**Kick-off: tethered inspection ROV**

Survey crews need a small remotely operated vehicle to fly overlapping passes over pipelines and suspected mines. It brings back image pairs that can be measured as a 3D model, by its own light. Two people launch it from a small boat. We plan 40 a year.

**Targets**
- No larger than 750 x 750 x 300 mm, and no more than 35 kg in air.
- Sealed to IP68 at 300 m, in sea or fresh water up to 25 °C.
- Short-burst thrust of 180 N ahead, astern and sideways, and 250 N up and down. It must hold heading, pitch and roll while it does so.
- 90 minutes of survey work between recoveries. Any energy store must be changeable on deck without opening the electronics.
- Electrical system 44.4 V nominal, 2.7 kW peak, to suit the crews' equipment.
- Slightly buoyant and level when stopped, in sea and in fresh water. In sea water it must also carry 0.7 kg (weight in water) of extra instruments.
- Lifted by hand or by sling on both sides, 330 N a side including snatch.
- Routine service with common hand tools.

**Interfaces**
- The crews keep their present tether: 300 m long, 11.2 mm across, four signal pairs and a strength braid. It may pull 500 N straight astern.
- The surface console has a stop button on a 24 V circuit. Pressing it, or losing the tether, must stop all thrust.

**Making**

We are a small marine equipment firm with our own machine shop, assembly benches and test tank. Local suppliers cover casting, sheet metal, plastics, rubber, printing, welding, coating, cable moulding and circuit boards.

# The design

**Thrust in every direction**

1. **Eight identical thrusters of 75 N peak.** Two facing ahead and one sideways would give 150 N and 75 N, and the brief wants 180 N both ways. Four level ones at 45° give 4 x 75 x 0.707 = 212 N. Three vertical ones give 225 N against 250 N, so there are four, for 300 N. Spread over the corners, they also control pitch and roll. Going ahead, the front pair pulls and the rear pair runs in reverse, so the blades have a symmetric section. Neighbouring vertical thrusters turn opposite ways, so their torques cancel when all four lift.

2. **Flooded motors without a shaft seal.** At 300 m the pressure is 3 MPa. On a sealed 6 mm shaft it would push inward with 3 x 28.3 = 85 N, more than the thrust itself. Instead, water fills an epoxy-coated outer-rotor motor and lubricates two flanged plain bushes. Peak thrust puts about 75 N / 128 mm² = 0.6 MPa on a flange.

3. **Direct drive.** A propeller 108.4 mm across on a 54 mm hub sweeps 0.0069 m². The ideal power for 75 N is 75^1.5 / √(4 x 1025 x 0.0069) = 122 W. The motor gives 0.9 N m at 2,350 rpm, or 221 W, so the propeller must reach 55 %. Rated torque is 0.55 N m; scaled by torque, that is about 46 N continuous. There is no gearbox, brake or encoder.

**A frame that nearly floats**

4. **12.7 mm HDPE plates.** HDPE at about 0.96 g/cm³ floats. Each kilogram of aluminium frame would need some 0.8 L of extra foam. Floor and roof are joined by two bulkheads and four corner uprights. The uprights carry the level thrusters and the bulkheads the vertical ones, all on the same four-screw pad.

5. **Lifting and towing.** Each side of the roof has a 110 x 30 mm hand slot. The strip outside it is 20 mm wide. Taken as simply supported, it sees 330 x 110 / 4 / 538 mm³ = 17 MPa, against about 25 MPa yield. Threads in HDPE wear with refitting, and worn ones here could drop the vehicle on someone. On each side, seven of the roof's eleven screws therefore run into stainless cross nuts in the bulkhead and uprights; the four along the seam keep plain threads. If one nut carried a whole side, it would press on the HDPE with 330 / 72 mm² = 4.6 MPa, and its screw's head with 330 / 33 mm² = 10 MPa; the tightening torque, which adds to both, is still to be set. The tether's braid ends in a grip on a bent 316 angle, 40 x 5 mm. There, 500 N x 37.3 mm / 167 mm³ = 112 MPa, against about 205 MPa.

6. **Foam high, battery low.** Blocks of closed-cell PVC foam at 0.25 g/cm³ total about 9.3 L and lift 70 N in sea water. They sit under the roof, with an extra block on the battery's side. Four stainless weights of 1.9 N each lie in one stack under the centre of buoyancy, so removing them changes lift and hardly alters trim. The 14 cross nuts take 0.5 N off the lift, evenly all round; with all weights on, about 2.5 N is left in sea water.

**Dry space at 3 MPa**

7. **Battery on board.** Sending 61 A down 300 m with a 10 % voltage drop would take conductors of about 140 mm². The signal pairs can't do that. A 12-series lithium-ion pack of 44.4 V and 12 Ah holds 533 Wh.

8. **Two tubes side by side.** In a single tube, 283 mm of electronics, 198 mm of pack and 70 mm for its plug make 551 mm before any caps. Only 504 mm is left behind the camera, and a pack change would open the electronics. Each tube is 6061, 110 mm outside and 100 mm inside, with 35 MPa of hoop stress. A 12 mm cap, taken as a plain disc, sees 1.24 x 3 x 52.7² / 12² = 72 MPa. Its ports raise that: beside the battery's port 9.5 mm of a 22.5 mm pitch remains, so 72 x 22.5 / 9.5 = 171 MPa before notches, against about 240 MPa yield.

9. **Drive heat goes to the sea.** The two speed controllers lie on both faces of a 66 x 12 mm aluminium bar screwed to the rear cap. If they lose 50 W, the bar's far end is 23 K above its foot. Joints and cap bring the total to an estimated 35 K.

**Seeing and measuring**

10. **One rigid camera body.** Separate housings on the HDPE floor would drift: 110 mm x 20 K x 0.00015 = 0.33 mm. On one aluminium carrier the same change is 0.05 mm. Two glass domes sit 110 mm apart, each lens pupil at its dome's centre. The camera's face lies 45 mm behind the frame's front edge.

11. **Lamps far outboard.** They stand 253 mm from the centreline, about 198 mm beyond the nearer lens. Beside the camera, they would light the silt right in front of it. Their 8 mm toughened glass spans 43 mm and sees about 0.54 x 3 x 43² / 8² = 47 MPa.

**Leads and the stop circuit**

12. **Everything between units unplugs.** Thruster, camera, tether and battery leads end in keyed plugs on the rear caps. Each bulkhead has five 17 mm passes, wide enough for a 15 mm plug, closed by split grommets. One speed controller drives the front level pair and one diagonal of the vertical thrusters; the other drives the rest, so either can bring the vehicle home.

13. **Stop on lost voltage.** The console's 24 V holds in a relay over one tether pair. If the voltage goes, the switches in both drive supplies open. A watchdog does the same if the controller hangs. A switch that fails shorted would keep its four motors live, so a second cut-off has to be added.

**How the pieces are made**

- *Plates, bulkheads, saddles, rails:* routed HDPE. Inside corners that take tabs have cutter reliefs, and edge threads are drilled in jigs.
- *Ducts, stator bases, cones, propellers:* moulded polycarbonate. At 320 thrusters a year, moulds suit these curved shapes; they ask for draft and simple parting.
- *Tubes, caps, rotor bases, shafts:* turned. Wetted aluminium is hard anodised and the housings carry zinc anodes.
- *Camera and lamp bodies, heat bridge:* milled 6061.
- *Brackets, chassis, tether anchor, trim weights:* laser-cut, and bent where needed.
- *Fairing:* 3 mm ABS, laser-cut and bent hot.
- *Foam blocks:* routed from slab.
- *Bought:* motor kits, bushes, domes, camera modules, speed controllers, computer, modem, battery pack, connectors, seals, cross nuts and screws. Screws in metal threads have nylon patches, because liquid lockers craze polycarbonate.

**Assembly and service**

1. Build the thrusters, lamps and camera on the bench.
2. Wire both housings, close them and test them under vacuum.
3. Fit saddles, lower rail, tether anchor, weights and camera to the centre floor; clamp in the housings.
4. Press the cross nuts into the bulkheads and uprights. Build each side with its four thrusters, slide it on and plug in the leads.
5. Fit the fairing, then the side roofs with their lamps.
6. Lower the centre roof with its foam. It is the service hatch, on eight screws.

To change the battery, unplug the rear cap, take out six screws, lever it off, unplug the pack and draw it aft. The cap passes the tether anchor with 2 mm to spare. Two screws free a propeller with its thruster in place.

**Check against the brief**

| Target | Verdict |
|---|---|
| 750 x 750 x 300 mm | Met: 682 x 640 x 240 |
| 35 kg | Estimated 30 kg, perhaps 32 with all leads; to be weighed |
| 300 m, IP68, 25 °C water | To be tested under pressure; ported caps and lamp glass are the places to watch; the drives' bar reaches about 60 °C, to be checked against the controllers' rating |
| 180 N level, 250 N vertical | 212 and 300 N calculated; to be tested, above all in reverse, where each level thruster must reach 53 N and each vertical one 63 N, or the duct's rear edge must change |
| Heading, pitch and roll | Thrusters act on all three; to be tested |
| 90 minutes | Allows a 355 W average if all 533 Wh is usable; the survey's drag is to be worked out, then tested |
| Battery change apart from electronics | Met: pack in its own tube |
| 44.4 V, 2.7 kW | Met: current held to 60 A, 2.66 kW at 44.4 V; a fully charged pack at 50.4 V would give 3.0 kW at that current, so the control board limits power too, to 2.67 kW, which means 53 A at that voltage |
| Buoyancy, trim, 0.7 kg extra | Weights give 7.7 N, or 0.78 kg; fresh water takes about 7.2 N, leaving 3 N with them off; trim to be tested in the tank |
| 330 N a side | Slot's strip holds by calculation, 17 MPa; the screws' hold in HDPE is to be tested, under the side roofs with cross nuts |
| Tether, 500 N | Anchor holds by calculation, 112 MPa; its bolts' seats in the HDPE floor are to be tested |
| Stop | Circuit opens on button or cut; second cut-off not yet in the model; to be tested |
| Hand tools | Met for taking apart and refitting; retesting an opened housing also takes a vacuum pump |
| Measurable image pairs | To be tested after calibration under water; the level camera's view of the seabed is to be worked out |
| 40 a year | Processes suit it; not costed |

Besides the table's open items, two points stay open and one trade-off remains. The bushes wear in silty water; a change interval must be found by running them in it. Threads in HDPE won't stand endless refitting, and away from the cross nuts most of the frame's screws still rely on them; the hatch's eight need cross nuts or metal inserts. The extra instruments use the same weights that fresh water does, so they can be carried only in the sea.

design.py (build123d, millimetres) builds the pieces and their assembly, and ends with product, the parts list, where each made piece names the folder of its shop programs. Its other words: bodies: what moves as one, the first standing still; joins: how the copies of a body hold; joints: a tree, each at 0 in the pose drawn; cables: drawn only; order: each copy with the way it comes from, and how far; show: about six seconds of the product at work; yearly: how many are made in a year; spec: the ratings, loads, sizes and flows of such a product; drives: what moves each axis; balances: it walks, flies, swims or balances. Part 1 of 4:

FILE: design.py
"""Tethered inspection ROV: plate frame, eight flooded thrusters, stereo camera, two lamps, two pressure housings."""

import math

from build123d import *


# ---------------------------------------------------------------- screws and holes
PITCH = {2.5: 0.45, 3: 0.5, 4: 0.7, 5: 0.8, 8: 1.0, 10: 1.5, 16: 1.5}  # M8 and M16 are the fine threads of the sockets
CLEAR = {2.2: 2.5, 2.5: 2.9, 2.9: 3.2, 3: 3.4, 4: 4.5, 5: 5.5}
PILOT = {2.2: 1.8, 2.9: 2.3}  # for tapping screws in plastic
RUNOUT = 3  # pitches drilled past a blind thread
CBORE_D, CBORE_DEPTH = 9.5, 5.5  # M5 cap screws lie under the plates' faces
EDGE_THREAD = 20  # M5 in the edge of a plate
CROSS_NUT, CROSS_NUT_DROP = (8, 12), 12  # steel threads for the side roofs' screws, which carry the lift: diameter and length, depth under the edge
FIT, TAB_FIT = 0.1, 0.3  # play on each side of a machined or moulded seat, and of a routed tab
DOGBONE_R = 3.2
MOUTH = 0.4  # lead-in chamfer of seats and bores

# ---------------------------------------------------------------- frame
SHEET = 12.7
HEIGHT = 240
HALF_WIDTH = 341
HALF_LENGTH = 320
FRONT = -HALF_LENGTH
FLOOR, CEILING = SHEET, HEIGHT - SHEET
INSIDE = CEILING - FLOOR
CORNER_CUT, CORNER_R = 27, 8
LOBE_X, RECESS_X, RECESS, RECESS_R = 120, 58, 65, 12
TOP_SEAM, BOTTOM_SEAM, SEAM_GAP = 157.5, 185, 0.4
GAP_X, GAP_START, GAP_END = (-99, -70), 22, 125  # open slot in the bottom plate, measured back from the front edge
CUTOUT_X, CUTOUT_R = 151, 3.5
CUTOUT = [(6.5, 44), (10, 62), (21, 88), (16, 94)]  # half width, distance back
DRAIN_AT, AIR_HOLE_AT, DRAIN_D = (177, FRONT + 50), (173, FRONT + 71), 4  # small holes in floor and roof
BAY_WINDOW = [(212, 143), (289, 66), (314, 53)]  # x, distance back: clears the ducts and the downwash
BAY_WINDOW_R = 8
INLET_D = 128
HANDHOLD, HANDHOLD_X, HOIST = (110, 30), 306, 330  # for two bearers or a sling; each takes its half of a 2 g snatch

UPRIGHT_W, UPRIGHT_INSET, UPRIGHT_SCREW = 38, 1.5, 11
SLOT_W, SLOT_Z = 6.5, (106, 198.5)
TIE_HOLE_D, TIE_HOLE_Z = 2.5, 101
PAD_CBORE_D, PAD_CBORE_DEPTH = 7, 6
LIMITER_D, LIMITER_HOLE, LIMITER_BORE, LIMITER_FLANGE = 4.2, 4.3, 3.2, (6.8, 0.8)  # steel sleeves take the pad screws' preload off the HDPE
DOWEL_D, DOWEL_L, DOWEL_PRESS = 5, 20, 0.1

BULKHEAD_X, BULKHEAD_Y = 200, (-160, 170)  # outer face and ends
BULKHEAD_MID = BULKHEAD_X - SHEET / 2
BULKHEAD_SCREWS = {FLOOR: (-125, 0, 125), CEILING: (-152, 0, 152)}
TAB_Y, TAB_L, TAB_H = 45, 30, 12.5
BULKHEAD_WINDOW = (150, 140, 20)  # length, height, corner radius
LEVEL_PASS, LAMP_PASS, PASS_D, GROMMET_LIP = (133, 87), (-146, 195), 17, 2  # cable ways at y, z; a lead's plug goes through them

SADDLE_Y, CLEAT_Y = (-99, 151), 99  # the saddles stand between the tubes' collars
SADDLE_TAB_Z, SADDLE_TAB_H, SADDLE_SCREW_Z = 38, 20, 64
SADDLE_SCREWS, CLAMP_SCREWS = (-160, 0, 160), (-151, 0, 151)
CLAMP_GAP, CLAMP_EAR, CLAMP_HALF, CLAMP_ARCH, CLAMP_NOTCH = 1, 25, 158, 15, 10
LINER_T, LINER_W, LINER_WRAP = 2, 12, 356
CLEAT_H, CLEAT_TAB, CLEAT_X, CLEAT_SCREW_DROP = 42, 25, 143, 33
HATCH_SCREW_X, SEAM_SCREW_X, RAIL_DOWEL_X = 149, 172, 164  # the top centre plate lifts out with the foam, as a hatch

FAIRING_Y, FAIRING_T, FAIRING_R = FRONT + 72, 3, 6
CREASE_X, SWEEP = 76, 33
WING_START, WING_END = 83.5, 148  # along the swept face, from the crease
FAIRING_H = INSIDE - 0.6
FAIRING_SCREW_X, FAIRING_SCREW_S, FAIRING_SCREW_Z = 62.5, (44, 93), 13.8
CHIN_SCREW_X = 49  # two more in the lower row, under the camera
OPENING_R = 48.5  # round the camera
RAIL_T, RAIL_W, RAIL_END, RAIL_SCREW_X, RAIL_PILOT = 20, 25, 186.5, 30, 13

FOAM_T, FOAM_R, FOAM_INSERT = 84, 10, (9.1, 10)  # the foam alone floats it level; with all weights it is 2.5 N light in sea water
MID_FOAM, MID_FOAM_T, MID_FOAM_X, MID_FOAM_PITCH = (180, 154), 90, 79, 90
FRONT_FOAM_X, FRONT_FOAM_Y, FRONT_FOAM_BACK, FRONT_FOAM_PITCH = (140, 70), -145, 38, 150
REAR_FOAM, REAR_FOAM_T, REAR_FOAM_Y, REAR_FOAM_PITCH = (100, 76), 70, 145, 70
NOSE_FOAM_T, NOSE_FOAM_END = 76, 172
SIDE_FOAM, SIDE_FOAM_T, SIDE_FOAM_X, SIDE_FOAM_PITCH = (120, 82), 80, 244, 70  # on the left only, where it carries the battery
WEIGHT, WEIGHT_Y, WEIGHT_PITCH, WEIGHTS = (36, 80, 10), -24, 50, 4  # under the centre of buoyancy, 1.9 N each: they come off for fresh water or a payload
ANCHOR_T, ANCHOR_W, ANCHOR_FOOT, ANCHOR_Y, ANCHOR_Z, ANCHOR_HOLE = 5, 40, 64, 256, 70, 20.5  # both rear caps are drawn aft past it
ANCHOR_BOLT_X, ANCHOR_ROWS, ANCHOR_RAIL_Y, ANCHOR_RAIL_SCREW_Y = 10, (30, 52), (158, 254), 172

# ---------------------------------------------------------------- thruster: z toward the nose, from the duct's lip; pad on +x
THRUSTER_Z, VECTOR = 79, 45
LIFT_Y, LIFT_Z = 130, 185  # vertical thrusters
DUCT_R, DUCT_L, DUCT_WALL, THROAT_R, THROAT_Z = 62.5, 55, 4.2, 55, -42.5
DUCT_INNER = [(58.1, -7.5), (55.3, -17), (THROAT_R, THROAT_Z), (56.2, -DUCT_L)]
DUCT_OUTER = [(62.35, -9), (59.4, -19), (58.8, -DUCT_L)]
DUCT_MIDDLE = [(60.2, -9), (57.4, -17), (57, THROAT_Z)]  # within the wall, down to the throat
PAD_X, PAD_Z, PAD_SQUARE, PAD_R, PAD_POCKET = 65, -24, 16, 4.5, 8
INSERT_D, INSERT_L, INSERT_HOLE = 4, 5, 6.3
HUB_R, HUB_WALL, DRAFT = 27, 4, 1
LIP_R, LIP_H = 24.3, 1.5  # pilots of both cones
BOSS_D = 7
CONE_WALL, WELL_D, WELL_FLOOR = 2.5, 6.2, 4
NOSE_L, NOSE_SCREW_R = 33, 19.5
TAIL_L, TAIL_BARREL, TAIL_TIP_R = 53, 22, 5  # it turns with the propeller, and two screws free both
FLUSH_D, FLUSH_R, FLUSH_ANGLES = 5, 14, (30, 150, 210, 330)  # water goes in at the tail's tip, through hub and rotor, and out past the stator
BASE_REAR, BASE_FRONT, WEB_Z, WEB_T = 6, 20, 15.5, 3
ARM_T, FOOT_D, FOOT_X, FOOT_Z = 3.6, 8, 58.7, -5.5
ARM = [(25, 13, 13, ARM_T), (51, FOOT_Z, FOOT_D, ARM_T), (FOOT_X, FOOT_Z, FOOT_D, FOOT_D - 0.4)]  # x, middle z, chord, thickness
FOOT_PILOT = 7
TUBE_FRONT, TUBE_REAR, TUBE_D, SEAT_D, KEY_W, KEY_H = 21, -18, 15, 12, 2, 0.8  # motor and bearings
SHAFT_D, SHAFT_BOND, SHAFT_PLAY, SHAFT_FRONT, SHAFT_GROOVE = 6, 0.1, 0.04, 32, (5, 4.15)  # anodising takes half of the bond's gap; epoxy seals the rest
SHAFT_HEAD, HEAD_SEAT = (7.8, 1.5), (8.5, 1.8)  # the head carries reverse thrust; the bond only centres the shaft
BUSH_D, BUSH_L, BUSH_FLANGE_D, BUSH_FLANGE, END_PLAY = 8, 7, 16, 2, 0.15  # 0.6 MPa on a flange at peak thrust
WATER_GROOVE, WATER_GROOVES = (1.2, 1), 4
COLLAR_D, COLLAR_L, COLLAR_SCREW_L = 16, 8, 5
COLLAR_Z = TUBE_FRONT + BUSH_FLANGE + END_PLAY
STATOR_D, STATOR_FRONT, STACK, WINDING, TEETH = 37, 2, 18, 3, 9
LEAD_D, LEAD_R, LEAD_Z = 6.5, 15, 25
RING_D, RING_BORE, RING_FRONT, MAGNET_T, POLES = 46, 42, 3, 2, 12
ROTOR_REAR, ROTOR_DISC, ROTOR_SPIGOT, ROTOR_BOSS_D, PROP_SCREW_R = -29, 3, 3, 16, 14
PROP_FRONT, PROP_END, PROP_R, BLADE_Z, BLADE_PITCH, BLADE_EDGE, BLADES = 5, 3, 54.2, -17, 120, 0.8, 3
BLADE = [(20, 25, 4.6), (29, 29, 3.8), (38, 29.5, 3.1), (47, 26, 2.4), (56, 20, 1.8)]  # x, width seen along the axis, thickness
RATED_NM, PEAK_NM, TOP_RPM, THRUST = 0.55, 0.9, 2900, 75  # held still, peak torque and thrust come at about 2,350 rpm

# ---------------------------------------------------------------- camera: z forward, from its face
CAMERA_Y, CAMERA_Z, BASELINE = FRONT + 45, 82, 110
CAMERA_R, FACE_R, FACE_T, FACE_EDGE = 47, 45.5, 7, 3
FACE_SCREW = (18, 31.5)
DOME_R, DOME_WALL, DOME_Z, DOME_FLANGE_D, DOME_FLANGE, DOME_HOLE, DOME_CHAMFER = 28, 4, -5, 66, 3, 57, 2.5
CAMERA_L, CAMERA_WALL, CAMERA_FRONT, LENS_HOLE = 74, 11, 14, 44
LID_T, LID_SPIGOT = 10, 4  # the spigot props the flat walls against 30 bar; anodising takes half of its play
CAMERA_REAR, CAMERA_FLOOR = -FACE_T - CAMERA_L, -FACE_T - CAMERA_FRONT
CORD, GROOVE_W, GROOVE_DEPTH = 2, 2.8, 1.5  # face seals
DOME_SEAL_R, LID_SEAL_R, LID_SCREW_R = 28.5, 38.7, 43.5
CAMERA_PORT, BRACKET_SCREW, HEAD_RELIEF = (66, 13), (16, 16), 7  # two lid screws stand through the bracket
CARRIER, CARRIER_R, CARRIER_SCREW_Y, CARRIER_DOWEL_X, CARRIER_PRESS = (156, 48, 6), 10, 8, 16, 0.02
LENS_D, LENS_PLAY, SENSOR, SENSOR_T, SENSOR_SCREW = 24, 0.05, 36, 12, 14.5
CAMERA_BOARD, CAMERA_BOARD_HOLES, SPACER_L = (68, 48), (58, 38), 8
PROCESSOR, PROCESSOR_HOLES, SPREADER_T, PROCESSOR_POST = (90, 52, 19), (82, 44), 4, 9
BRACKET_T, BRACKET_W, BRACKET_TOP, BRACKET_FOOT, BRACKET_BOLT_X, BRACKET_ROWS, BRACKET_R = 4, 90, 106, 52, 32, (20, 42), 5

# ---------------------------------------------------------------- lamp: z forward, from its face; socket on -x
LAMP_AT = (253, FRONT + 4.5, 195.5)
LAMP, LAMP_R, WINDOW, WINDOW_R = (88, 56, 36.5), 5, (73, 43), 6
BEZEL_T, GLASS_T, GLASS_LAP, BEZEL_CHAMFER = 10.5, 8, 3.7, 1  # glass for 30 bar
LAMP_CORD, LAMP_SEAL, LAMP_GROOVE = 1.5, 1.9, (2.1, 1.15)
LAMP_SCREW, LAMP_CBORE = (40, 24), (5, 7.5)
CELL_PITCH, CELL, CELL_R, CELL_ANGLE, REFLECTOR_T, REFLECTOR_PLAY = (17.8, 23), (16.8, 17), 5, 30, 7, 0.2
BOARD_T, BOARD_R, LED_BOARD_PLAY, THERMAL_PAD_T = 1.6, 3, 0.3, 0.5
LED_Z = -BEZEL_T - 0.5 - REFLECTOR_T
LAMP_FLOOR = LED_Z - BOARD_T - THERMAL_PAD_T
DRIVER_WELL, DRIVER_WELL_R, DRIVER_WELL_X, DRIVER_WELL_Z, SOCKET_Z, SOCKET_DEPTH = (30, 12), 3.5, -21.5, -33, -23, 12
LAMP_MOUNT_Y, HANGER_T, HANGER_W, HANGER_DROP, HANGER_FOOT, HANGER_BOLT = 14, BRACKET_T, 44, 54, 38, (12, 21)
SOCKET_L, SOCKET_STUB, SLEEVE_L, SLEEVE_D, SLEEVE_FLUTES, BOOT_L, WHIP_D = 12, (9, 6), 12.5, 15, 10, 27, 10
SMALL_ANODE, ANODE_FLOOR, LAMP_ANODE_X, CAMERA_ANODE_X = (18, 8), 4, 33, 83

# ---------------------------------------------------------------- pressure housings: z aft, from the middle
HOUSING_X, HOUSING_Y, HOUSING_Z = 83, sum(SADDLE_Y) / 2, 80
BORE, TUBE_OD, COLLAR_OD, TUBE_L, COLLAR_W, LEAD_IN = 100, 110, 122, 292, 14, (0.7, 2)  # sealing bore 100 H7
CAP_T, SPIGOT_L, SPIGOT_D, SPIGOT_BORE, SPIGOT_MOUTH = 12, 18, 99.8, 88, 2.5  # 0.1 of play is left after anodising
NOTCH_W, NOTCH_DEPTH, NOTCH_R, NOTCH_CORNER = 14, 2, 56, 3.5  # two for a lever, outside the face seal
RADIAL_CORD, RADIAL_ROOT, RADIAL_W, RADIAL_Z = 3.53, 94.4, 4.7, (5.3, 12.3)
CAP_SEAL_R, CAP_SCREW_R, CAP_SCREWS = 52.7, 57.5, 6
OUTER_PORT_R, INNER_PORT, POWER_PORT, PENETRATOR_L = 37.5, (11, -12), (0, 15), 22  # ports M10 x 1.5; the battery's is M16 x 1.5
SMALL_CONNECTOR, POWER_CONNECTOR = (10, 14, 12, 15, 42), (16, 19, 18, 23, 60)  # port, flats, locking thread, sleeve, length from the cap
HEXAGON_H, LOCKING_L = 6, 8
ANODE_AT, ANODE = (0, -30), (30, 10)
BRIDGE, BRIDGE_FOOT, BRIDGE_SCREW_X = (66, 92, 12), (86, 10), 38  # takes the drives' heat to the cap and the sea, at about 0.7 K/W
TRAY, TRAY_Y, TRAY_FLANGE, TRAY_R, TRAY_SCREW_X = (84, 191, 2), -10, 17, 2, 25
GUIDE_D, GUIDE_T, GUIDE_LEAD = 87.4, 8, 5  # carries the tray's far end in the front cap; the lead-ins catch 7.8 where it sags 6.3
ESC, ESC_V, ESC_HOLES = (66, 50, 3), -30, (58, 40)  # V: along the tray, from its flange
POWER_BOARD, POWER_V, POWER_HOLES = (82, 108), 68, (70, 70)
CONTROL_BOARD, CONTROL_V, CONTROL_HOLES = (70, 46), 157, (60, 36)
COMPUTER, COMPUTER_V, COMPUTER_HOLES = (56, 85), 58, [(x, y) for x in (24.5, -24.5) for y in (-39, 19)]  # M2.5 on 49 x 58
MODEM, MODEM_V, MODEM_HOLES, RJ45 = (54, 40), 164, (44, 30), (9, 11)  # a plug's thickness, and how far it stands out of its jack
STANDOFF_D, STANDOFF_L = 4.2, 8
LUG_PITCH, LUG_Y, LUG_H = 13.4, -46.5, 8  # screw terminals: plus M5, minus M4, so that the lugs can't be crossed
LUGS = {name: ((k - 2.5) * LUG_PITCH, LUG_Y) for k, name in enumerate(("upper -", "upper +", "battery +", "battery -", "lower +", "lower -"))}
POWER_SOCKETS = {"camera": (34, 4), "5 V": (34, 21), "control": (0, 48), "stop": (-24, 48)}
CONTROL_SOCKETS = {"power": (0, -18), "upper": (-18, -18), "lower": (18, -18), "computer": (19, 18), "depth": (-19, 18), "leak": (-5, 18), "pod leak": (5, 18)}
CAMERA_SOCKETS = {"supply": (-28.5, -7), "right lamp": (-28.5, 7), "left lamp": (28.5, 7), "processor": (1.25, -18), "leak": (16, -18)}
LED_SOCKET, DRIVER = (-11, 0), (20, 10, 7)
PROBE, PROBE_TIP, PROBE_GAP, CAMERA_PROBE_Z = (7, 12, 3), 6, 0.7, -50  # each sponge lies at the lowest line of its housing
PACK_D, PACK_L, PACK_PAD_T = 92, 198, 3  # 18650 cells in layers of 19, 19 and 10; the pad is squeezed by a third
CRADLE_L, CRADLE_BORE, CRADLE_FLOOR = 16, 74, 2
POST_R, POST_L, POST_ANGLES = 40, 70, (90, 210, 330)  # hold the pack off the cap: room for its plug and a turn of lead
PACK_REAR = TUBE_L / 2 - POST_L - CRADLE_FLOOR
PACK_PLUG, PACK_PLUG_NOSE, PACK_PLUG_GRIP, PACK_PLUG_AT = (32, 14, 20), 12, 0.02, (0, 15)
TETHER_D, TETHER_PULL, BATTERY_LEAD_D, CORE_D = 11.2, 500, 12, 5
BUS_VOLTS, MOTOR_AMPS, CAMERA_AMPS, LOGIC_AMPS, LAMP_WATTS, PROCESSOR_WATTS = 44.4, 7.4, 1.4, 2, 19, 19

UP, DOWN = (Align.CENTER, Align.CENTER, Align.MIN), (Align.CENTER, Align.CENTER, Align.MAX)
SIDES = (1, -1)


# ================================================================ helpers
def tan(degrees):
    return math.tan(math.radians(degrees))


def polar(radius, degrees):
    return radius * math.cos(math.radians(degrees)), radius * math.sin(math.radians(degrees))


def four(x, y):
    return [(x, y), (-x, y), (-x, -y), (x, -y)]


def corners(size):
    return four(size[0] / 2, size[1] / 2)


def facing(point, way):
    """A place whose z looks along way."""
    return Plane(origin=point, z_dir=way).location


def outline(points, radii=0):
    """A polygon with one corner radius, or one for each corner."""
    with BuildSketch() as sketch:
        Polygon(*points, align=None)
        for point, radius in zip(points, radii if isinstance(radii, list) else [radii] * len(points)):
            if radius:
                fillet(sketch.vertices().sort_by_distance((*point, 0))[0], radius)
    return sketch.sketch if sketch.face().normal_at().Z > 0 else Sketch([-sketch.face()])


def section(points):
    """Half section (r, z) of a round piece."""
    return Plane.XZ * outline(points)


def bore(diameter, depth):
    Cylinder(diameter / 2, depth, align=DOWN, mode=Mode.SUBTRACT)


def mouth(diameter):
    """The lead-in of a bore."""
    Cone(diameter / 2 - 0.1, diameter / 2 + MOUTH, MOUTH + 0.1, align=DOWN, mode=Mode.SUBTRACT)


def tapped(size, depth):
    """A blind thread with its drilled run-out."""
    bore(size, depth)
    bore(size - PITCH[size], depth + RUNOUT * PITCH[size])


def dogbones(places):
    """Router reliefs; each place is a corner and the diagonal toward the open side."""
    reach = DOGBONE_R * math.sqrt(0.5) - 0.1
    with Locations(*[(x + dx * reach, y + dy * reach) for x, y, dx, dy in places]):
        Circle(DOGBONE_R, mode=Mode.SUBTRACT)


def mortise(x, y, width, height, open_to=(0, 0)):
    """A hole for a tab, relieved in the corners that don't lie at an open edge."""
    width, height = width + 2 * TAB_FIT, height + 2 * TAB_FIT
    with Locations((x + 5 * open_to[0], y + 5 * open_to[1])):
        Rectangle(width + 10 * abs(open_to[0]), height + 10 * abs(open_to[1]), mode=Mode.SUBTRACT)
    dogbones([(x + i * width / 2, y + j * height / 2, -i, -j) for i, j in four(1, 1) if i != open_to[0] and j != open_to[1]])


def seal_groove(half_length, radius):
    """The plan of a face-seal groove: a ring, or a race track."""
    with BuildSketch() as groove:
        for r, mode in ((radius + GROOVE_W / 2, Mode.ADD), (radius - GROOVE_W / 2, Mode.SUBTRACT)):
            SlotCenterToCenter(2 * half_length, 2 * r, mode=mode) if half_length else Circle(r, mode=mode)
    return groove.sketch


def angle_section(foot, leg, thickness):
    """A bent angle in YZ: heel at the origin, foot along +y, leg along +z, inside radius one thickness."""
    points = [(0, 0), (foot, 0), (foot, thickness), (thickness, thickness), (thickness, leg), (0, leg)]
    return Plane.YZ * outline(points, [2 * thickness, 0, 0, thickness, 0, 0])


def window_offset(offset, mode=Mode.ADD):
    """The lamp's window, grown by offset."""
    return RectangleRounded(WINDOW[0] + 2 * offset, WINDOW[1] + 2 * offset, WINDOW_R + offset, mode=mode)


# ================================================================ places
def corner_plane(sx, sy):
    """At a cut corner, on the upright's inner face: y up, z out of the vehicle."""
    out = Vector(sx, sy, 0).normalized()
    middle = Vector(sx * (HALF_WIDTH - CORNER_CUT / 2), sy * (HALF_LENGTH - CORNER_CUT / 2), FLOOR)
    return Plane(middle - out * (UPRIGHT_INSET + SHEET), x_dir=Vector(0, 0, 1).cross(out), z_dir=out)


def level_thruster(sx, sy):
    out, nose = corner_plane(sx, sy).z_dir, Vector(-sx, sy * tan(VECTOR), 0).normalized()
    return Plane(corner_plane(sx, sy).origin + Vector(0, 0, THRUSTER_Z - FLOOR) - out * PAD_X - nose * PAD_Z, x_dir=out, z_dir=nose)


def swept_face(side):
    """The fairing's swept face, from its crease: x outboard, z out of the sheet on the right and into it on the left."""
    along = Vector(side * polar(1, SWEEP)[0], polar(1, SWEEP)[1], 0)
    return Plane((side * CREASE_X, FAIRING_Y, HEIGHT / 2), x_dir=along, z_dir=along.cross(Vector(0, 0, 1)))


def behind_fairing(x, depth):
    """The point at x that lies depth behind the fairing's outer face."""
    return x, max(FAIRING_Y + depth, FAIRING_Y + (abs(x) - CREASE_X) * tan(SWEEP) + depth / polar(1, SWEEP)[0])


def upright_holes(along, sides=(1,)):
    return [tuple(corner_plane(sx, sy).from_local_coords((s, 0, SHEET / 2)))[:2] for sx in sides for sy in SIDES for s in along]


def rail_holes(x):
    return behind_fairing(x, FAIRING_T + RAIL_W / 2)


def both_ends(points):
    return [(x, sy * y) for x, y in points for sy in SIDES]


QUARTERS = [(1, -1), (-1, -1), (1, 1), (-1, 1)]  # front right, front left, rear right, rear left
CORNERS = [corner_plane(*q) for q in QUARTERS]
DUCTS = [level_thruster(*q) for q in QUARTERS] + [Plane((sx * (BULKHEAD_X + PAD_X), sy * LIFT_Y, LIFT_Z), x_dir=(-sx, 0, 0), z_dir=(0, 0, 1)) for sx, sy in QUARTERS]
MOTORS = DUCTS[:4] + [Plane(p.origin, x_dir=-p.x_dir, z_dir=p.z_dir) for p in DUCTS[4:]]  # every lead leaves toward the bulkhead
RIGHT_HANDED, LEFT_HANDED = (0, 3, 4, 7), (1, 2, 5, 6)
BLADE_ANGLES = (68, 118, 20, 50, 10, 40, 70, 100)
ROTORS = [Plane(p.location * Rot(0, 0, a)) for p, a in zip(MOTORS, BLADE_ANGLES)]
CAMERA = Plane((0, CAMERA_Y, CAMERA_Z), x_dir=(1, 0, 0), z_dir=(0, -1, 0))
LAMPS = [Plane((s * LAMP_AT[0], *LAMP_AT[1:]), x_dir=(s, 0, 0), z_dir=(0, -1, 0)) for s in SIDES]
HOUSINGS = [Plane((s * HOUSING_X, HOUSING_Y, HOUSING_Z), x_dir=(-1, 0, 0), z_dir=(0, 1, 0)) for s in SIDES]  # electronics, battery
CHASSIS = Plane(HOUSINGS[0].from_local_coords((0, TRAY_Y, TUBE_L / 2 - BRIDGE[1])), x_dir=(-1, 0, 0), z_dir=(0, 0, 1))

PAD_HOLES = [polar(PAD_SQUARE * math.sqrt(0.5), a) for a in (0, 90, 180, 270)]
BRACKET_Y = CAMERA_Y - CAMERA_REAR + LID_T
HANGER_Y = LAMP_AT[1] + LAMP[2]
HANGER_BOLTS = [(LAMP_AT[0] + s * HANGER_BOLT[0], HANGER_Y + HANGER_BOLT[1]) for s in SIDES]
BRACKET_HOLES = [(s * BRACKET_BOLT_X, row) for row in BRACKET_ROWS for s in SIDES]
CAMERA_BOLTS = [(x, BRACKET_Y + y) for x, y in BRACKET_HOLES]
WEIGHT_BOLTS = [(0, WEIGHT_Y + s * WEIGHT_PITCH / 2) for s in SIDES]
RAIL_BOLTS = [rail_holes(s * RAIL_SCREW_X) for s in SIDES]
RAIL_END_BOLTS = [rail_holes(s * SEAM_SCREW_X) for s in SIDES]
RAIL_DOWELS, HATCH_KEY = [rail_holes(s * RAIL_DOWEL_X) for s in SIDES], rail_holes(0)  # the key lets the hatch down only one way round
ANCHOR_HOLES = [(s * ANCHOR_BOLT_X, row) for row in ANCHOR_ROWS for s in SIDES]
ANCHOR_BOLTS = [(x, ANCHOR_Y - row) for x, row in ANCHOR_HOLES]
ANCHOR_RAIL_SCREWS = [(s * ANCHOR_BOLT_X, ANCHOR_RAIL_SCREW_Y) for s in SIDES]
PASSES = [LAMP_PASS] + [(s * y, z) for y, z in (LEVEL_PASS, (LIFT_Y, LIFT_Z + LEAD_Z)) for s in SIDES]
FOAM_BOLTS = four(MID_FOAM_X, MID_FOAM_PITCH / 2) + [(s * pitch / 2, y) for y, pitch in ((REAR_FOAM_Y, REAR_FOAM_PITCH), (FRONT_FOAM_Y, FRONT_FOAM_PITCH)) for s in SIDES]
SIDE_FOAM_BOLTS = both_ends([(SIDE_FOAM_X, SIDE_FOAM_PITCH / 2)])
TOP_CENTRE_SCREWS = both_ends(RAIL_BOLTS) + four(HATCH_SCREW_X, CLEAT_Y)
BOTTOM_CENTRE_SCREWS = RAIL_BOLTS + RAIL_END_BOLTS + ANCHOR_RAIL_SCREWS + [(x, y) for y in SADDLE_Y for x in SADDLE_SCREWS]
UPRIGHT_SCREWS = upright_holes((-UPRIGHT_SCREW, UPRIGHT_SCREW))
BOTTOM_SIDE_SCREWS = UPRIGHT_SCREWS + [(BULKHEAD_MID, y) for y in BULKHEAD_SCREWS[FLOOR]]
TOP_SIDE_SCREWS = UPRIGHT_SCREWS + [(BULKHEAD_MID, y) for y in BULKHEAD_SCREWS[CEILING]] + both_ends([(SEAM_SCREW_X, CLEAT_Y), rail_holes(SEAM_SCREW_X)])
PLATE_HOLES = {  # counterbored holes of each plate; the spare ones take rear lamps and more foam
    "top centre": TOP_CENTRE_SCREWS + FOAM_BOLTS,
    "top side": TOP_SIDE_SCREWS + both_ends(HANGER_BOLTS) + SIDE_FOAM_BOLTS,
    "bottom centre": BOTTOM_CENTRE_SCREWS + ANCHOR_BOLTS + CAMERA_BOLTS + WEIGHT_BOLTS,
    "bottom side": BOTTOM_SIDE_SCREWS,
}
SCREW_LEVELS = [s * (INSIDE / 2 - FAIRING_SCREW_Z) for s in SIDES]
LID_SCREWS = four(BASELINE / 4, LID_SCREW_R) + [(s * (BASELINE / 2 + x), y) for s in SIDES for x, y in (polar(LID_SCREW_R, a) for a in (-65, 0, 65))]
SENSOR_SCREWS = [(s * BASELINE / 2 + k * SENSOR_SCREW, k * SENSOR_SCREW) for s in SIDES for k in SIDES]
CELLS = [((i - 1.5) * CELL_PITCH[0], s * CELL_PITCH[1] / 2) for s in SIDES for i in range(4)]
CAP_HOLES = [polar(CAP_SCREW_R, 360 / CAP_SCREWS * (k + 0.5)) for k in range(CAP_SCREWS)]
OUTER_PORTS = [polar(OUTER_PORT_R, 18 + 36 * k) for k in range(10)]
CAMERA_LEAD_PORT, TETHER_PORT = (-INNER_PORT[0], INNER_PORT[1]), INNER_PORT
ELECTRONICS_PORTS = OUTER_PORTS + [CAMERA_LEAD_PORT, TETHER_PORT]
SWITCH_PORT, CHARGE_PORT, POD_VENT_PORT = polar(OUTER_PORT_R, -10), polar(OUTER_PORT_R, 35), polar(OUTER_PORT_R, 145)  # reached from astern, under the leads
BATTERY_PORTS = [SWITCH_PORT, CHARGE_PORT, POD_VENT_PORT]
BRIDGE_SCREWS, PACK_POSTS = [(s * BRIDGE_SCREW_X, 0) for s in SIDES], [polar(POST_R, a) for a in POST_ANGLES]
FLUSH_HOLES, PROP_SCREWS = [polar(FLUSH_R, a) for a in FLUSH_ANGLES], [(0, s * PROP_SCREW_R) for s in SIDES]
TOP_STANDOFFS = [(x, v + y) for v, holes in ((POWER_V, POWER_HOLES), (CONTROL_V, CONTROL_HOLES)) for x, y in corners(holes)]
UNDER_STANDOFFS = [(-x, MODEM_V + y) for x, y in corners(MODEM_HOLES)[::2]]
COMPUTER_STANDOFFS = [(x, COMPUTER_V + y) for x, y in COMPUTER_HOLES]
ESC_BOLTS = [(x, ESC_V + y) for x, y in corners(ESC_HOLES)]


# ================================================================ frame
def centre_outline(seam, gap=False):
    edge = seam - SEAM_GAP / 2
    front = [(-edge, FRONT), (-LOBE_X, FRONT), (-RECESS_X, FRONT + RECESS), (RECESS_X, FRONT + RECESS), (LOBE_X, FRONT), (edge, FRONT)]
    radii = [0, RECESS_R, RECESS_R, RECESS_R, RECESS_R, 0]
    points, radii = front + [(-x, -y) for x, y in front], radii * 2
    if gap:
        points[2:3] = [(GAP_X[0], FRONT + GAP_START), (GAP_X[0], FRONT + GAP_END), (GAP_X[1], FRONT + GAP_END), (GAP_X[1], FRONT + RECESS)]
        radii[2:3] = [RECESS_R, CORNER_R, CORNER_R, 2]
    return outline(points, radii)


def side_outline(seam):
    front = [(seam + SEAM_GAP / 2, FRONT), (HALF_WIDTH - CORNER_CUT, FRONT), (HALF_WIDTH, FRONT + CORNER_CUT)]
    return outline(front + [(x, -y) for x, y in front[::-1]], [0] + [CORNER_R] * 4 + [0])


def counterbores(plate, top):
    with Locations(*[facing((x, y, SHEET if top else 0), (0, 0, 1 if top else -1)) for x, y in PLATE_HOLES[plate]]):
        CounterBoreHole(CLEAR[5] / 2, CBORE_D / 2, CBORE_DEPTH)


def dowel_holes(places):
    with Locations(*places):
        Circle(DOWEL_D / 2 + FIT / 2, mode=Mode.SUBTRACT)


def make_top_centre_plate():
    with BuildPart() as plate:
        with BuildSketch():
            add(centre_outline(TOP_SEAM))
            dowel_holes([HATCH_KEY])
        extrude(amount=SHEET)
        counterbores("top centre", top=True)
    return plate.part


def make_top_side_plate():
    with BuildPart() as plate:
        with BuildSketch():
            add(side_outline(TOP_SEAM))
            with Locations(*both_ends([(BULKHEAD_X + PAD_X, LIFT_Y)])):
                Circle(INLET_D / 2, mode=Mode.SUBTRACT)
            with Locations(*both_ends([AIR_HOLE_AT])):
                Circle(DRAIN_D / 2, mode=Mode.SUBTRACT)
            for s in SIDES:
                mortise(BULKHEAD_MID, s * TAB_Y, SHEET, TAB_L)
            with Locations((HANDHOLD_X, 0)):
                SlotOverall(*HANDHOLD, rotation=90, mode=Mode.SUBTRACT)
            dowel_holes(upright_holes((0,)) + both_ends(RAIL_DOWELS[:1]))
        extrude(amount=SHEET)
        counterbores("top side", top=True)
    return plate.part


def make_bottom_centre_plate():
    with BuildPart() as plate:
        with BuildSketch():
            add(centre_outline(BOTTOM_SEAM, gap=True))
            cutout = [(x, FRONT + back) for x, back in CUTOUT] + [(-x, FRONT + back) for x, back in CUTOUT[::-1]]
            with Locations((CUTOUT_X, 0), (-CUTOUT_X, 0)):
                add(outline(cutout, CUTOUT_R), mode=Mode.SUBTRACT)
            with Locations(DRAIN_AT, (-DRAIN_AT[0], DRAIN_AT[1])):
                Circle(DRAIN_D / 2, mode=Mode.SUBTRACT)
            dowel_holes(RAIL_DOWELS)
        extrude(amount=SHEET)
        counterbores("bottom centre", top=False)
    return plate.part


def make_bottom_side_plate():
    with BuildPart() as plate:
        with BuildSketch():
            add(side_outline(BOTTOM_SEAM))
            window = [(x, FRONT + back) for x, back in BAY_WINDOW]
            add(outline(window + [(x, -y) for x, y in window[::-1]], BAY_WINDOW_R), mode=Mode.SUBTRACT)
            for s in SIDES:
                mortise(BULKHEAD_MID, s * TAB_Y, SHEET, TAB_L, open_to=(-1, 0))
            dowel_holes(upright_holes((0,)))
        extrude(amount=SHEET)
        counterbores("bottom side", top=False)
    return plate.part


def make_upright():
    with BuildPart() as upright:
        with BuildSketch():
            Rectangle(UPRIGHT_W, INSIDE, align=(Align.CENTER, Align.MIN))
            with Locations((0, sum(SLOT_Z) / 2 - FLOOR)):
                SlotOverall(SLOT_Z[1] - SLOT_Z[0], SLOT_W, rotation=90, mode=Mode.SUBTRACT)
            with Locations((0, TIE_HOLE_Z - FLOOR)):
                Circle(TIE_HOLE_D / 2, mode=Mode.SUBTRACT)
            with Locations(*[(s * UPRIGHT_SCREW, INSIDE - CROSS_NUT_DROP) for s in SIDES]):
                Circle((CROSS_NUT[0] - DOWEL_PRESS) / 2, mode=Mode.SUBTRACT)
        extrude(amount=SHEET)
        with Locations(*[(x, THRUSTER_Z - FLOOR + y, SHEET) for x, y in PAD_HOLES]):
            CounterBoreHole(LIMITER_HOLE / 2, PAD_CBORE_D / 2, PAD_CBORE_DEPTH)
        for y, way in ((0, -1), (INSIDE, 1)):
            with Locations(*[facing((s * UPRIGHT_SCREW, y, SHEET / 2), (0, way, 0)) for s in SIDES]):
                tapped(5, EDGE_THREAD) if way < 0 else bore(CLEAR[5], EDGE_THREAD)
            with Locations(facing((0, y, SHEET / 2), (0, way, 0))):
                bore(DOWEL_D - DOWEL_PRESS, DOWEL_L / 2)
    return upright.part


BULKHEAD_HOLES = [((x, z, SHEET / 2), (0, way, 0)) for z, way in ((FLOOR, -1), (CEILING, 1)) for x in BULKHEAD_SCREWS[z]]


def make_bulkhead():
    with BuildPart() as bulkhead:
        with BuildSketch():
            with Locations((sum(BULKHEAD_Y) / 2, HEIGHT / 2)):
                Rectangle(BULKHEAD_Y[1] - BULKHEAD_Y[0], INSIDE)
            with Locations((0, HEIGHT / 2)):
                with Locations((TAB_Y, 0), (-TAB_Y, 0)):
                    Rectangle(TAB_L, INSIDE + 2 * TAB_H)
                dogbones([(s * TAB_Y + i * TAB_L / 2, j * INSIDE / 2, i, j) for s in SIDES for i, j in four(1, 1)])
                RectangleRounded(*BULKHEAD_WINDOW, mode=Mode.SUBTRACT)
            with Locations(*PASSES):
                Circle(PASS_D / 2, mode=Mode.SUBTRACT)
            with Locations(*[(y, CEILING - CROSS_NUT_DROP) for y in BULKHEAD_SCREWS[CEILING]]):
                Circle((CROSS_NUT[0] - DOWEL_PRESS) / 2, mode=Mode.SUBTRACT)
            for s, saddle_y in zip(SIDES, SADDLE_Y):
                mortise(s * CLEAT_Y, CEILING - CLEAT_TAB / 2, SHEET, CLEAT_TAB, open_to=(0, 1))
                mortise(saddle_y, SADDLE_TAB_Z, SHEET, SADDLE_TAB_H)
                with Locations((saddle_y, SADDLE_SCREW_Z), (s * CLEAT_Y, CEILING - CLEAT_SCREW_DROP)):
                    Circle(CLEAR[5] / 2, mode=Mode.SUBTRACT)
                with Locations(*[(s * LIFT_Y + x, LIFT_Z + PAD_Z + y) for x, y in PAD_HOLES]):
                    Circle(LIMITER_HOLE / 2, mode=Mode.SUBTRACT)
        extrude(amount=SHEET)
        with Locations(*[facing(*hole) for hole in BULKHEAD_HOLES[:3]]):
            tapped(5, EDGE_THREAD)
        with Locations(*[facing(*hole) for hole in BULKHEAD_HOLES[3:]]):  # down to the cross nuts
            bore(CLEAR[5], EDGE_THREAD)
    return bulkhead.part


SADDLE_HALF, SADDLE_TOP, SEAT_R = BULKHEAD_X - SHEET, HOUSING_Z - CLAMP_GAP / 2, TUBE_OD / 2 + LINER_T


def make_saddle():
    with BuildPart() as saddle:
        with BuildSketch():
            with Locations((0, FLOOR)):
                Rectangle(2 * SADDLE_HALF, SADDLE_TOP - FLOOR, align=(Align.CENTER, Align.MIN))
            with Locations((0, SADDLE_TAB_Z)):
                Rectangle(2 * (SADDLE_HALF + TAB_H), SADDLE_TAB_H)
                dogbones([(i * SADDLE_HALF, j * SADDLE_TAB_H / 2, i, j) for i, j in four(1, 1)])
            with Locations((HOUSING_X, HOUSING_Z), (-HOUSING_X, HOUSING_Z)):
                Circle(SEAT_R, mode=Mode.SUBTRACT)
        extrude(amount=SHEET)
        with Locations(*[facing(*hole) for hole in saddle_holes()]):
            tapped(5, EDGE_THREAD)
    return saddle.part


def saddle_holes():
    return ([((x, FLOOR, SHEET / 2), (0, -1, 0)) for x in SADDLE_SCREWS] + [((x, SADDLE_TOP, SHEET / 2), (0, 1, 0)) for x in CLAMP_SCREWS]
            + [((s * SADDLE_HALF, SADDLE_SCREW_Z, SHEET / 2), (s, 0, 0)) for s in SIDES])


CLAMP_FOOT = HOUSING_Z + CLAMP_GAP / 2
CLAMP_TOP = CLAMP_FOOT + CLAMP_EAR


def make_saddle_clamp():
    with BuildPart() as clamp:
        with BuildSketch() as plan:
            with Locations((HOUSING_X, HOUSING_Z), (-HOUSING_X, HOUSING_Z)):
                Circle(SEAT_R + CLAMP_ARCH)
            with Locations((HOUSING_X, CLAMP_TOP), (-HOUSING_X, CLAMP_TOP)), GridLocations(2 * (CLAMP_SCREWS[-1] - HOUSING_X), 0, 2, 1):
                RectangleRounded(CLAMP_NOTCH + 2 * DOGBONE_R, 2 * SEAT_R, DOGBONE_R, align=(Align.CENTER, Align.MIN), mode=Mode.SUBTRACT)
            with Locations((0, CLAMP_TOP)):
                Rectangle(2 * CLAMP_HALF, CLAMP_EAR, align=(Align.CENTER, Align.MAX))
            with Locations((0, CLAMP_FOOT)):
                Rectangle(2 * CLAMP_HALF, 2 * SEAT_R + CLAMP_ARCH, align=(Align.CENTER, Align.MIN), mode=Mode.INTERSECT)
            with Locations((HOUSING_X, HOUSING_Z), (-HOUSING_X, HOUSING_Z)):
                Circle(SEAT_R, mode=Mode.SUBTRACT)
        extrude(amount=SHEET)
        with Locations(*[facing((x, CLAMP_TOP, SHEET / 2), (0, 1, 0)) for x in CLAMP_SCREWS]):
            bore(CLEAR[5], CLAMP_EAR)
    return clamp.part


def make_saddle_liner():
    with BuildPart() as liner:
        revolve(section([(TUBE_OD / 2, -LINER_W / 2), (SEAT_R, -LINER_W / 2), (SEAT_R, LINER_W / 2), (TUBE_OD / 2, LINER_W / 2)]), Axis.Z, LINER_WRAP)
    return liner.part


CLEAT_HOLES = [((x, 0, SHEET / 2), (0, 1, 0)) for x in (HATCH_SCREW_X, SEAM_SCREW_X)] + [((SADDLE_HALF, -CLEAT_SCREW_DROP, SHEET / 2), (1, 0, 0))]


def make_cleat():
    """Its tab lies in a notch of the bulkhead and a screw draws its shoulder home; it carries the top seam and one screw of the hatch."""
    with BuildPart() as cleat:
        with BuildSketch():
            with Locations((CLEAT_X, 0)):
                Rectangle(SADDLE_HALF - CLEAT_X, CLEAT_H, align=(Align.MIN, Align.MAX))
                Rectangle(SADDLE_HALF + TAB_H - CLEAT_X, CLEAT_TAB, align=(Align.MIN, Align.MAX))
            dogbones([(SADDLE_HALF, -CLEAT_TAB, 1, -1)])
        extrude(amount=SHEET)
        with Locations(*[facing(*hole) for hole in CLEAT_HOLES]):
            tapped(5, EDGE_THREAD)
    return cleat.part


def rail_pilots():
    """Where the fairing's screws enter a rail, and the way back out."""
    holes = [(Vector(s * FAIRING_SCREW_X, FAIRING_Y + FAIRING_T), Vector(0, -1, 0)) for s in SIDES]
    holes += [(swept_face(s).from_local_coords((along, 0, -s * FAIRING_T)), swept_face(s).z_dir * s) for s in SIDES for along in FAIRING_SCREW_S]
    holes += [(Vector(s * CHIN_SCREW_X, FAIRING_Y + FAIRING_T), Vector(0, -1, 0)) for s in SIDES]
    return [((p.X, p.Y, FAIRING_SCREW_Z), tuple(way)) for p, way in holes]


def rail_plan(end, corner):
    """A band that lies against the back of the fairing."""
    def edge(depth):
        knee = CREASE_X - depth * tan(SWEEP / 2)
        return [behind_fairing(x, depth) for x in (-end, -knee, knee, end)]

    return outline(edge(FAIRING_T) + edge(FAIRING_T + RAIL_W)[::-1], [corner, 2 * FAIRING_R, 2 * FAIRING_R, corner] * 2)


def make_rail():
    """The front rails carry the fairing, and the upper ones the hatch."""
    with BuildPart() as rail:
        extrude(rail_plan(RAIL_END, 2), RAIL_T)
        with Locations(*RAIL_END_BOLTS, *RAIL_BOLTS):
            Hole(5 / 2)
        with Locations(*RAIL_DOWELS, HATCH_KEY):
            Hole((DOWEL_D - DOWEL_PRESS) / 2)
        with Locations(*[facing(*hole) for hole in rail_pilots()]):
            bore(PILOT[2.9], RAIL_PILOT)
    return rail.part


def make_anchor_rail():
    """A keel from the rear saddle to the stern, between the ways of the two rear caps."""
    with BuildPart() as rail:
        with BuildSketch():
            with Locations((0, sum(ANCHOR_RAIL_Y) / 2)):
                RectangleRounded(ANCHOR_W, ANCHOR_RAIL_Y[1] - ANCHOR_RAIL_Y[0], 2)
        extrude(amount=RAIL_T)
        with Locations(*ANCHOR_RAIL_SCREWS):
            Hole(5 / 2)
        with Locations(*ANCHOR_BOLTS):
            Hole(CLEAR[5] / 2)
    return rail.part


def make_fairing():
    """Built in its place: the middle face and both swept faces, bent hot from one sheet."""
    face, end = swept_face(1), WING_START - SEAM_GAP / 2
    with BuildPart() as fairing:
        ends = [tuple(face.from_local_coords((end, 0, depth)))[:2] for depth in (0, -FAIRING_T)]
        plan = [(0, FAIRING_Y), (CREASE_X, FAIRING_Y), *ends, (CREASE_X - FAIRING_T * tan(SWEEP / 2), FAIRING_Y + FAIRING_T), (0, FAIRING_Y + FAIRING_T)]
        extrude(Pos(0, 0, (HEIGHT - FAIRING_H) / 2) * outline(plan, [0, FAIRING_R + FAIRING_T, 0, 0, FAIRING_R, 0]), FAIRING_H)
        with BuildSketch(CAMERA):
            SlotCenterToCenter(BASELINE, 2 * OPENING_R)
        extrude(amount=-CAMERA_L, mode=Mode.SUBTRACT)
        with Locations(*[place for z in SCREW_LEVELS for place in (facing((FAIRING_SCREW_X, FAIRING_Y, HEIGHT / 2 + z), (0, -1, 0)), face.location * Pos(FAIRING_SCREW_S[0], z))]):
            bore(CLEAR[2.9], FAIRING_T)
        with Locations(facing((CHIN_SCREW_X, FAIRING_Y, FLOOR + FAIRING_SCREW_Z), (0, -1, 0))):
            bore(CLEAR[2.9], FAIRING_T)
        mirror(about=Plane.YZ)
    return fairing.part


WING_W = WING_END - WING_START - SEAM_GAP / 2


def make_fairing_wing():
    with BuildPart() as wing:
        with BuildSketch():
            with Locations((WING_END, 0)):
                Rectangle(WING_W, FAIRING_H, align=(Align.MAX, Align.CENTER))
            with Locations(*[(FAIRING_SCREW_S[1], y) for y in SCREW_LEVELS]):
                Circle(CLEAR[2.9] / 2, mode=Mode.SUBTRACT)
        extrude(amount=FAIRING_T)
    return wing.part


def make_foam(plan, pitch, thickness=FOAM_T):  # closed-cell PVC foam of 0.25 g/cm3 for 300 m
    with BuildPart() as foam:
        extrude(plan, -thickness)
        with Locations((pitch / 2, 0), (-pitch / 2, 0)):
            bore(*FOAM_INSERT)
    return foam.part


def make_middle_foam():
    return make_foam(outline(corners(MID_FOAM), FOAM_R), MID_FOAM_PITCH, MID_FOAM_T)


def make_rear_foam():
    return make_foam(outline(corners(REAR_FOAM), FOAM_R), REAR_FOAM_PITCH, REAR_FOAM_T)


def make_side_foam():
    return make_foam(outline(corners(SIDE_FOAM), FOAM_R), SIDE_FOAM_PITCH, SIDE_FOAM_T)


def make_nose_foam():
    """Bonded behind the fairing, over the camera; its lift bears on the upper rail."""
    with BuildPart() as foam:
        extrude(rail_plan(NOSE_FOAM_END, FOAM_R / 2), -NOSE_FOAM_T)
    return foam.part


def make_front_foam():
    """Reaches forward to the fairing's rail, and so carries the camera."""
    right = [(FRONT_FOAM_X[0], FRONT_FOAM_BACK)] + [(x, behind_fairing(x, FAIRING_T + RAIL_W + 3)[1] - FRONT_FOAM_Y) for x in FRONT_FOAM_X]
    return make_foam(outline(right + [(-x, y) for x, y in right[::-1]], FOAM_R), FRONT_FOAM_PITCH)


def make_trim_weight():
    with BuildPart() as weight:
        with BuildSketch():
            RectangleRounded(*WEIGHT[:2], 5)
        extrude(amount=WEIGHT[2])
        with Locations((0, WEIGHT_PITCH / 2), (0, -WEIGHT_PITCH / 2)):
            Hole(CLEAR[5] / 2)
    return weight.part


ANCHOR_RISE = ANCHOR_Z - FLOOR - RAIL_T
TETHER_ANCHOR = (ANCHOR_W, ANCHOR_FOOT, ANCHOR_RISE + ANCHOR_W / 2, ANCHOR_T, ANCHOR_HOLES, [(0, ANCHOR_RISE, ANCHOR_HOLE)])  # tether grip M20 x 1.5


def make_tether_anchor():
    return make_angle_bracket(*TETHER_ANCHOR)


# ================================================================ thruster
def duct_section():
    lip = DUCT_WALL / 2
    with BuildSketch(Plane.XZ) as wall:
        with BuildLine():
            ThreePointArc((DUCT_R - DUCT_WALL, -lip), (DUCT_R - lip, 0), (DUCT_R, -lip))
            for start, points in (((DUCT_R - DUCT_WALL, -lip), DUCT_INNER), ((DUCT_R, -lip), DUCT_OUTER)):
                band, throat = Line(start, points[0]), Polyline(*points[1:])
                Spline(band @ 1, throat @ 0, tangents=(band % 1, throat % 0))
            Line(DUCT_INNER[-1], DUCT_OUTER[-1])
        make_face()
    return wall.sketch


def drafted(radius, z, parting):
    """The radius at z of an outer wall that has radius at the parting."""
    return radius - abs(z - parting) * tan(DRAFT)

def hub_section(rear, parting, front, web, hole):
    """A hub's rim with a web across it, drafted both ways."""
    inner, upper, lower = HUB_R - HUB_WALL, web + WEB_T / 2, web - WEB_T / 2
    return section([(hole, upper), (inner, upper), (inner + (front - upper) * tan(DRAFT), front), (drafted(HUB_R, front, parting), front), (HUB_R, parting),
                    (drafted(HUB_R, rear, parting), rear), (inner + (lower - rear) * tan(DRAFT), rear), (inner, lower), (hole, lower)])


PAD_PLANE = Plane((PAD_X, 0, PAD_Z), x_dir=(0, 1, 0), z_dir=(1, 0, 0))
ARM_ANGLES = (0, 90, 180, 270)
NOSE_SCREWS = [(0, s * NOSE_SCREW_R) for s in SIDES]


def make_duct(drilled=True):
    with BuildPart() as duct:
        with BuildSketch(PAD_PLANE):  # mounting pad: four M3 on a 16 mm square
            RectangleRounded(PAD_SQUARE + 2 * PAD_R, PAD_SQUARE + 2 * PAD_R, PAD_R, rotation=45)
        extrude(amount=-(PAD_X - THROAT_R), taper=-2 * DRAFT)
        with BuildSketch(PAD_PLANE):  # cored between the bosses
            Rectangle(2 * PAD_POCKET - 2, 2 * PAD_POCKET - 2)
            with Locations(*PAD_HOLES):
                Circle(PAD_R + 1, mode=Mode.SUBTRACT)
        extrude(amount=-(PAD_X - DUCT_R + 3), taper=2 * DRAFT, mode=Mode.SUBTRACT)
        revolve(section([(0, 0), (DUCT_R - DUCT_WALL / 2, 0), *DUCT_MIDDLE, (DUCT_MIDDLE[-1][0], -DUCT_L), (0, -DUCT_L)]), Axis.Z, mode=Mode.SUBTRACT)
        revolve(duct_section(), Axis.Z)
        with Locations(*[PAD_PLANE.location * Pos(*p) for p in PAD_HOLES]):
            bore(INSERT_D, INSERT_HOLE)
        for angle in ARM_ANGLES:
            with BuildSketch(Plane(Rot(0, 0, angle) * Plane.YZ.offset(FOOT_X + FIT).location)):  # recess for an arm's foot
                with Locations((0, FOOT_Z + FOOT_D)):
                    SlotCenterToCenter(2 * FOOT_D, FOOT_D + 2 * FIT, rotation=90)
            extrude(amount=-FOOT_PILOT, mode=Mode.SUBTRACT)
        if drilled:
            with Locations(*[facing((*polar(DUCT_R, a), FOOT_Z), (*polar(1, a), 0)) for a in ARM_ANGLES]):
                bore(CLEAR[2.2], DUCT_WALL + 1)
    return duct.part


def make_stator_base(drilled=True):
    """Hub with four swept arms and the bearing tube."""
    boss_r, pilot_r, boss_rear = BOSS_D / 2 + 0.5, PILOT[2.9] / 2, BASE_REAR + 3
    boss = make_round((0, BASE_FRONT), (boss_r - 0.1, BASE_FRONT), (boss_r, WEB_Z), (boss_r - 0.2, boss_rear), (0, boss_rear))
    pilot = make_round((0, BASE_FRONT), (pilot_r + 0.04, BASE_FRONT), (pilot_r - 0.02, WEB_Z), (pilot_r + 0.06, boss_rear), (0, boss_rear))
    with BuildPart() as base:
        for angle in ARM_ANGLES:
            loft([Rot(0, 0, angle) * (Plane.YZ.offset(x) * Pos(0, z) * Face(Wire(Edge.make_ellipse(thickness / 2, chord / 2)))) for x, z, chord, thickness in ARM], ruled=True)
        revolve(hub_section(BASE_REAR, ARM[0][1], BASE_FRONT, WEB_Z, BUSH_D / 2), Axis.Z)
        tube = [(0, TUBE_FRONT), (TUBE_D / 2 - 0.4, TUBE_FRONT), (TUBE_D / 2, WEB_Z), (TUBE_D / 2 - 0.3, STATOR_FRONT), (SEAT_D / 2, STATOR_FRONT),
                (SEAT_D / 2 - 0.2, TUBE_REAR + 1), (SEAT_D / 2 - 0.5, TUBE_REAR), (0, TUBE_REAR)]
        revolve(section(tube), Axis.Z)
        with Locations((0, SEAT_D / 2, STATOR_FRONT)):  # key for the stator
            Box(KEY_W, 2 * KEY_H, 3, align=DOWN)
        with BuildSketch(Plane.XY.offset(BASE_FRONT)):  # pilot for the nose cone
            Circle(LIP_R)
            Circle(HUB_R - HUB_WALL + 0.1, mode=Mode.SUBTRACT)
            Rectangle(2 * HUB_R, LIP_R, mode=Mode.INTERSECT)
        extrude(amount=LIP_H, taper=3 * DRAFT)
        with Locations(*NOSE_SCREWS):
            add(boss)
            add(pilot, mode=Mode.SUBTRACT)
        with Locations((-LEAD_R, 0)):
            Hole(LEAD_D / 2 + 0.5)
        if drilled:
            Hole(BUSH_D / 2)  # bush seats, 8 H7
            with Locations((0, 0, TUBE_FRONT), facing((0, 0, TUBE_REAR), (0, 0, -1))):
                mouth(BUSH_D)
            with Locations(*[facing((*polar(FOOT_X, a), FOOT_Z), (*polar(1, a), 0)) for a in ARM_ANGLES]):
                bore(PILOT[2.2], FOOT_PILOT)
        else:
            revolve(section([(0, TUBE_FRONT), (BUSH_D / 2 - 0.15, TUBE_FRONT), (BUSH_D / 2 - 0.45, (TUBE_FRONT + TUBE_REAR) / 2), (BUSH_D / 2 - 0.15, TUBE_REAR), (0, TUBE_REAR)]), Axis.Z, mode=Mode.SUBTRACT)
    return base.part


def dome_section(radius, length, lean):
    """A quarter ellipse that leaves its rim lean above the equator, and so has draft there."""
    with BuildSketch(Plane.XZ) as half:
        with Locations((0, -lean)):
            Ellipse(radius / math.sqrt(1 - (lean / (length + lean)) ** 2), length + lean)
        Rectangle(2 * radius, 2 * length, align=(Align.MIN, Align.MIN), mode=Mode.INTERSECT)
    return half.sketch


def screw_wells(places, length, hole):
    with Locations(*[(x, y, WELL_FLOOR) for x, y in places]):
        Cone(WELL_D / 2, WELL_D / 2 + length * tan(DRAFT), length, align=UP, mode=Mode.SUBTRACT)
        bore(hole, WELL_FLOOR)


def lead_notch(x):
    """The section, at x, of the nose cone's notch for the lead."""
    top = LEAD_Z - BASE_FRONT + LEAD_D / 2 + 0.3
    return Plane.YZ.offset(x) * outline([(LEAD_D / 2 + 0.9, -1), (LEAD_D / 2 + 0.3, top), (-LEAD_D / 2 - 0.3, top), (-LEAD_D / 2 - 0.9, -1)], [0, 3, 3, 0])


def make_nose_cone():
    with BuildPart() as room:
        revolve(dome_section(HUB_R - CONE_WALL, NOSE_L - CONE_WALL, 1), Axis.Z)
        with BuildSketch():
            with Locations(*[(0, s * (NOSE_SCREW_R + 5)) for s in SIDES]):
                SlotCenterToCenter(10, WELL_D + 3.4, rotation=90)
        extrude(amount=NOSE_L, taper=-DRAFT, mode=Mode.SUBTRACT)
    with BuildPart() as nose:
        revolve(dome_section(HUB_R, NOSE_L, 1), Axis.Z)
        add(room.part, mode=Mode.SUBTRACT)
        screw_wells(NOSE_SCREWS, NOSE_L, CLEAR[2.9])
        extrude(lead_notch(-HUB_R - 1), 8, mode=Mode.SUBTRACT)
    return nose.part


def ogive_section(inset, tip_r, length):
    """The tail cone's half section, inset from its outside: a drafted barrel that runs into an arc."""
    radius = PROP_HUB_R - inset
    with BuildSketch(Plane.XZ) as half:
        with BuildLine():
            barrel = Line((radius, 0), (drafted(radius, TAIL_BARREL, 0), TAIL_BARREL))
            TangentArc(barrel @ 1, (tip_r, length), tangent=barrel % 1)
            Polyline((tip_r, length), (0, length), (0, 0), (radius, 0))
        make_face()
    return half.sketch


PROP_HUB_R, TAIL_WALL, TAIL_BOSS_R = HUB_R - 0.25, 2.3, WELL_D / 2 + 1.6


def make_tail_cone():
    with BuildPart() as room:
        revolve(ogive_section(TAIL_WALL, TAIL_TIP_R - 1, TAIL_L - TAIL_WALL), Axis.Z)
        with Locations(*PROP_SCREWS):
            Cone(TAIL_BOSS_R, TAIL_BOSS_R + TAIL_L * tan(DRAFT), TAIL_L, align=UP, mode=Mode.SUBTRACT)
    with BuildPart() as tail:
        revolve(ogive_section(0, TAIL_TIP_R, TAIL_L), Axis.Z)
        add(room.part, mode=Mode.SUBTRACT)
        screw_wells(PROP_SCREWS, TAIL_L, CLEAR[3])
        Hole(WELL_D / 2)  # lets flushing water in, and drains the motor on deck
    return tail.part


def blade_slope(x, hand):
    return hand * BLADE_PITCH / (2 * math.pi * x)


def blade_section(x, width, thickness, hand):
    rise = blade_slope(x, hand) * width / 2
    with BuildSketch(Plane.YZ.offset(x)) as foil:
        with BuildLine():
            upper, lower = [ThreePointArc((-width / 2, BLADE_Z - rise + s * BLADE_EDGE / 2), (0, BLADE_Z + s * thickness / 2), (width / 2, BLADE_Z + rise + s * BLADE_EDGE / 2)) for s in SIDES]
            Line(upper @ 0, lower @ 0)
            Line(upper @ 1, lower @ 1)
        make_face()
    return foil.sketch


PROP_REAR, SPRUE_R = ROTOR_REAR - PROP_END, 2
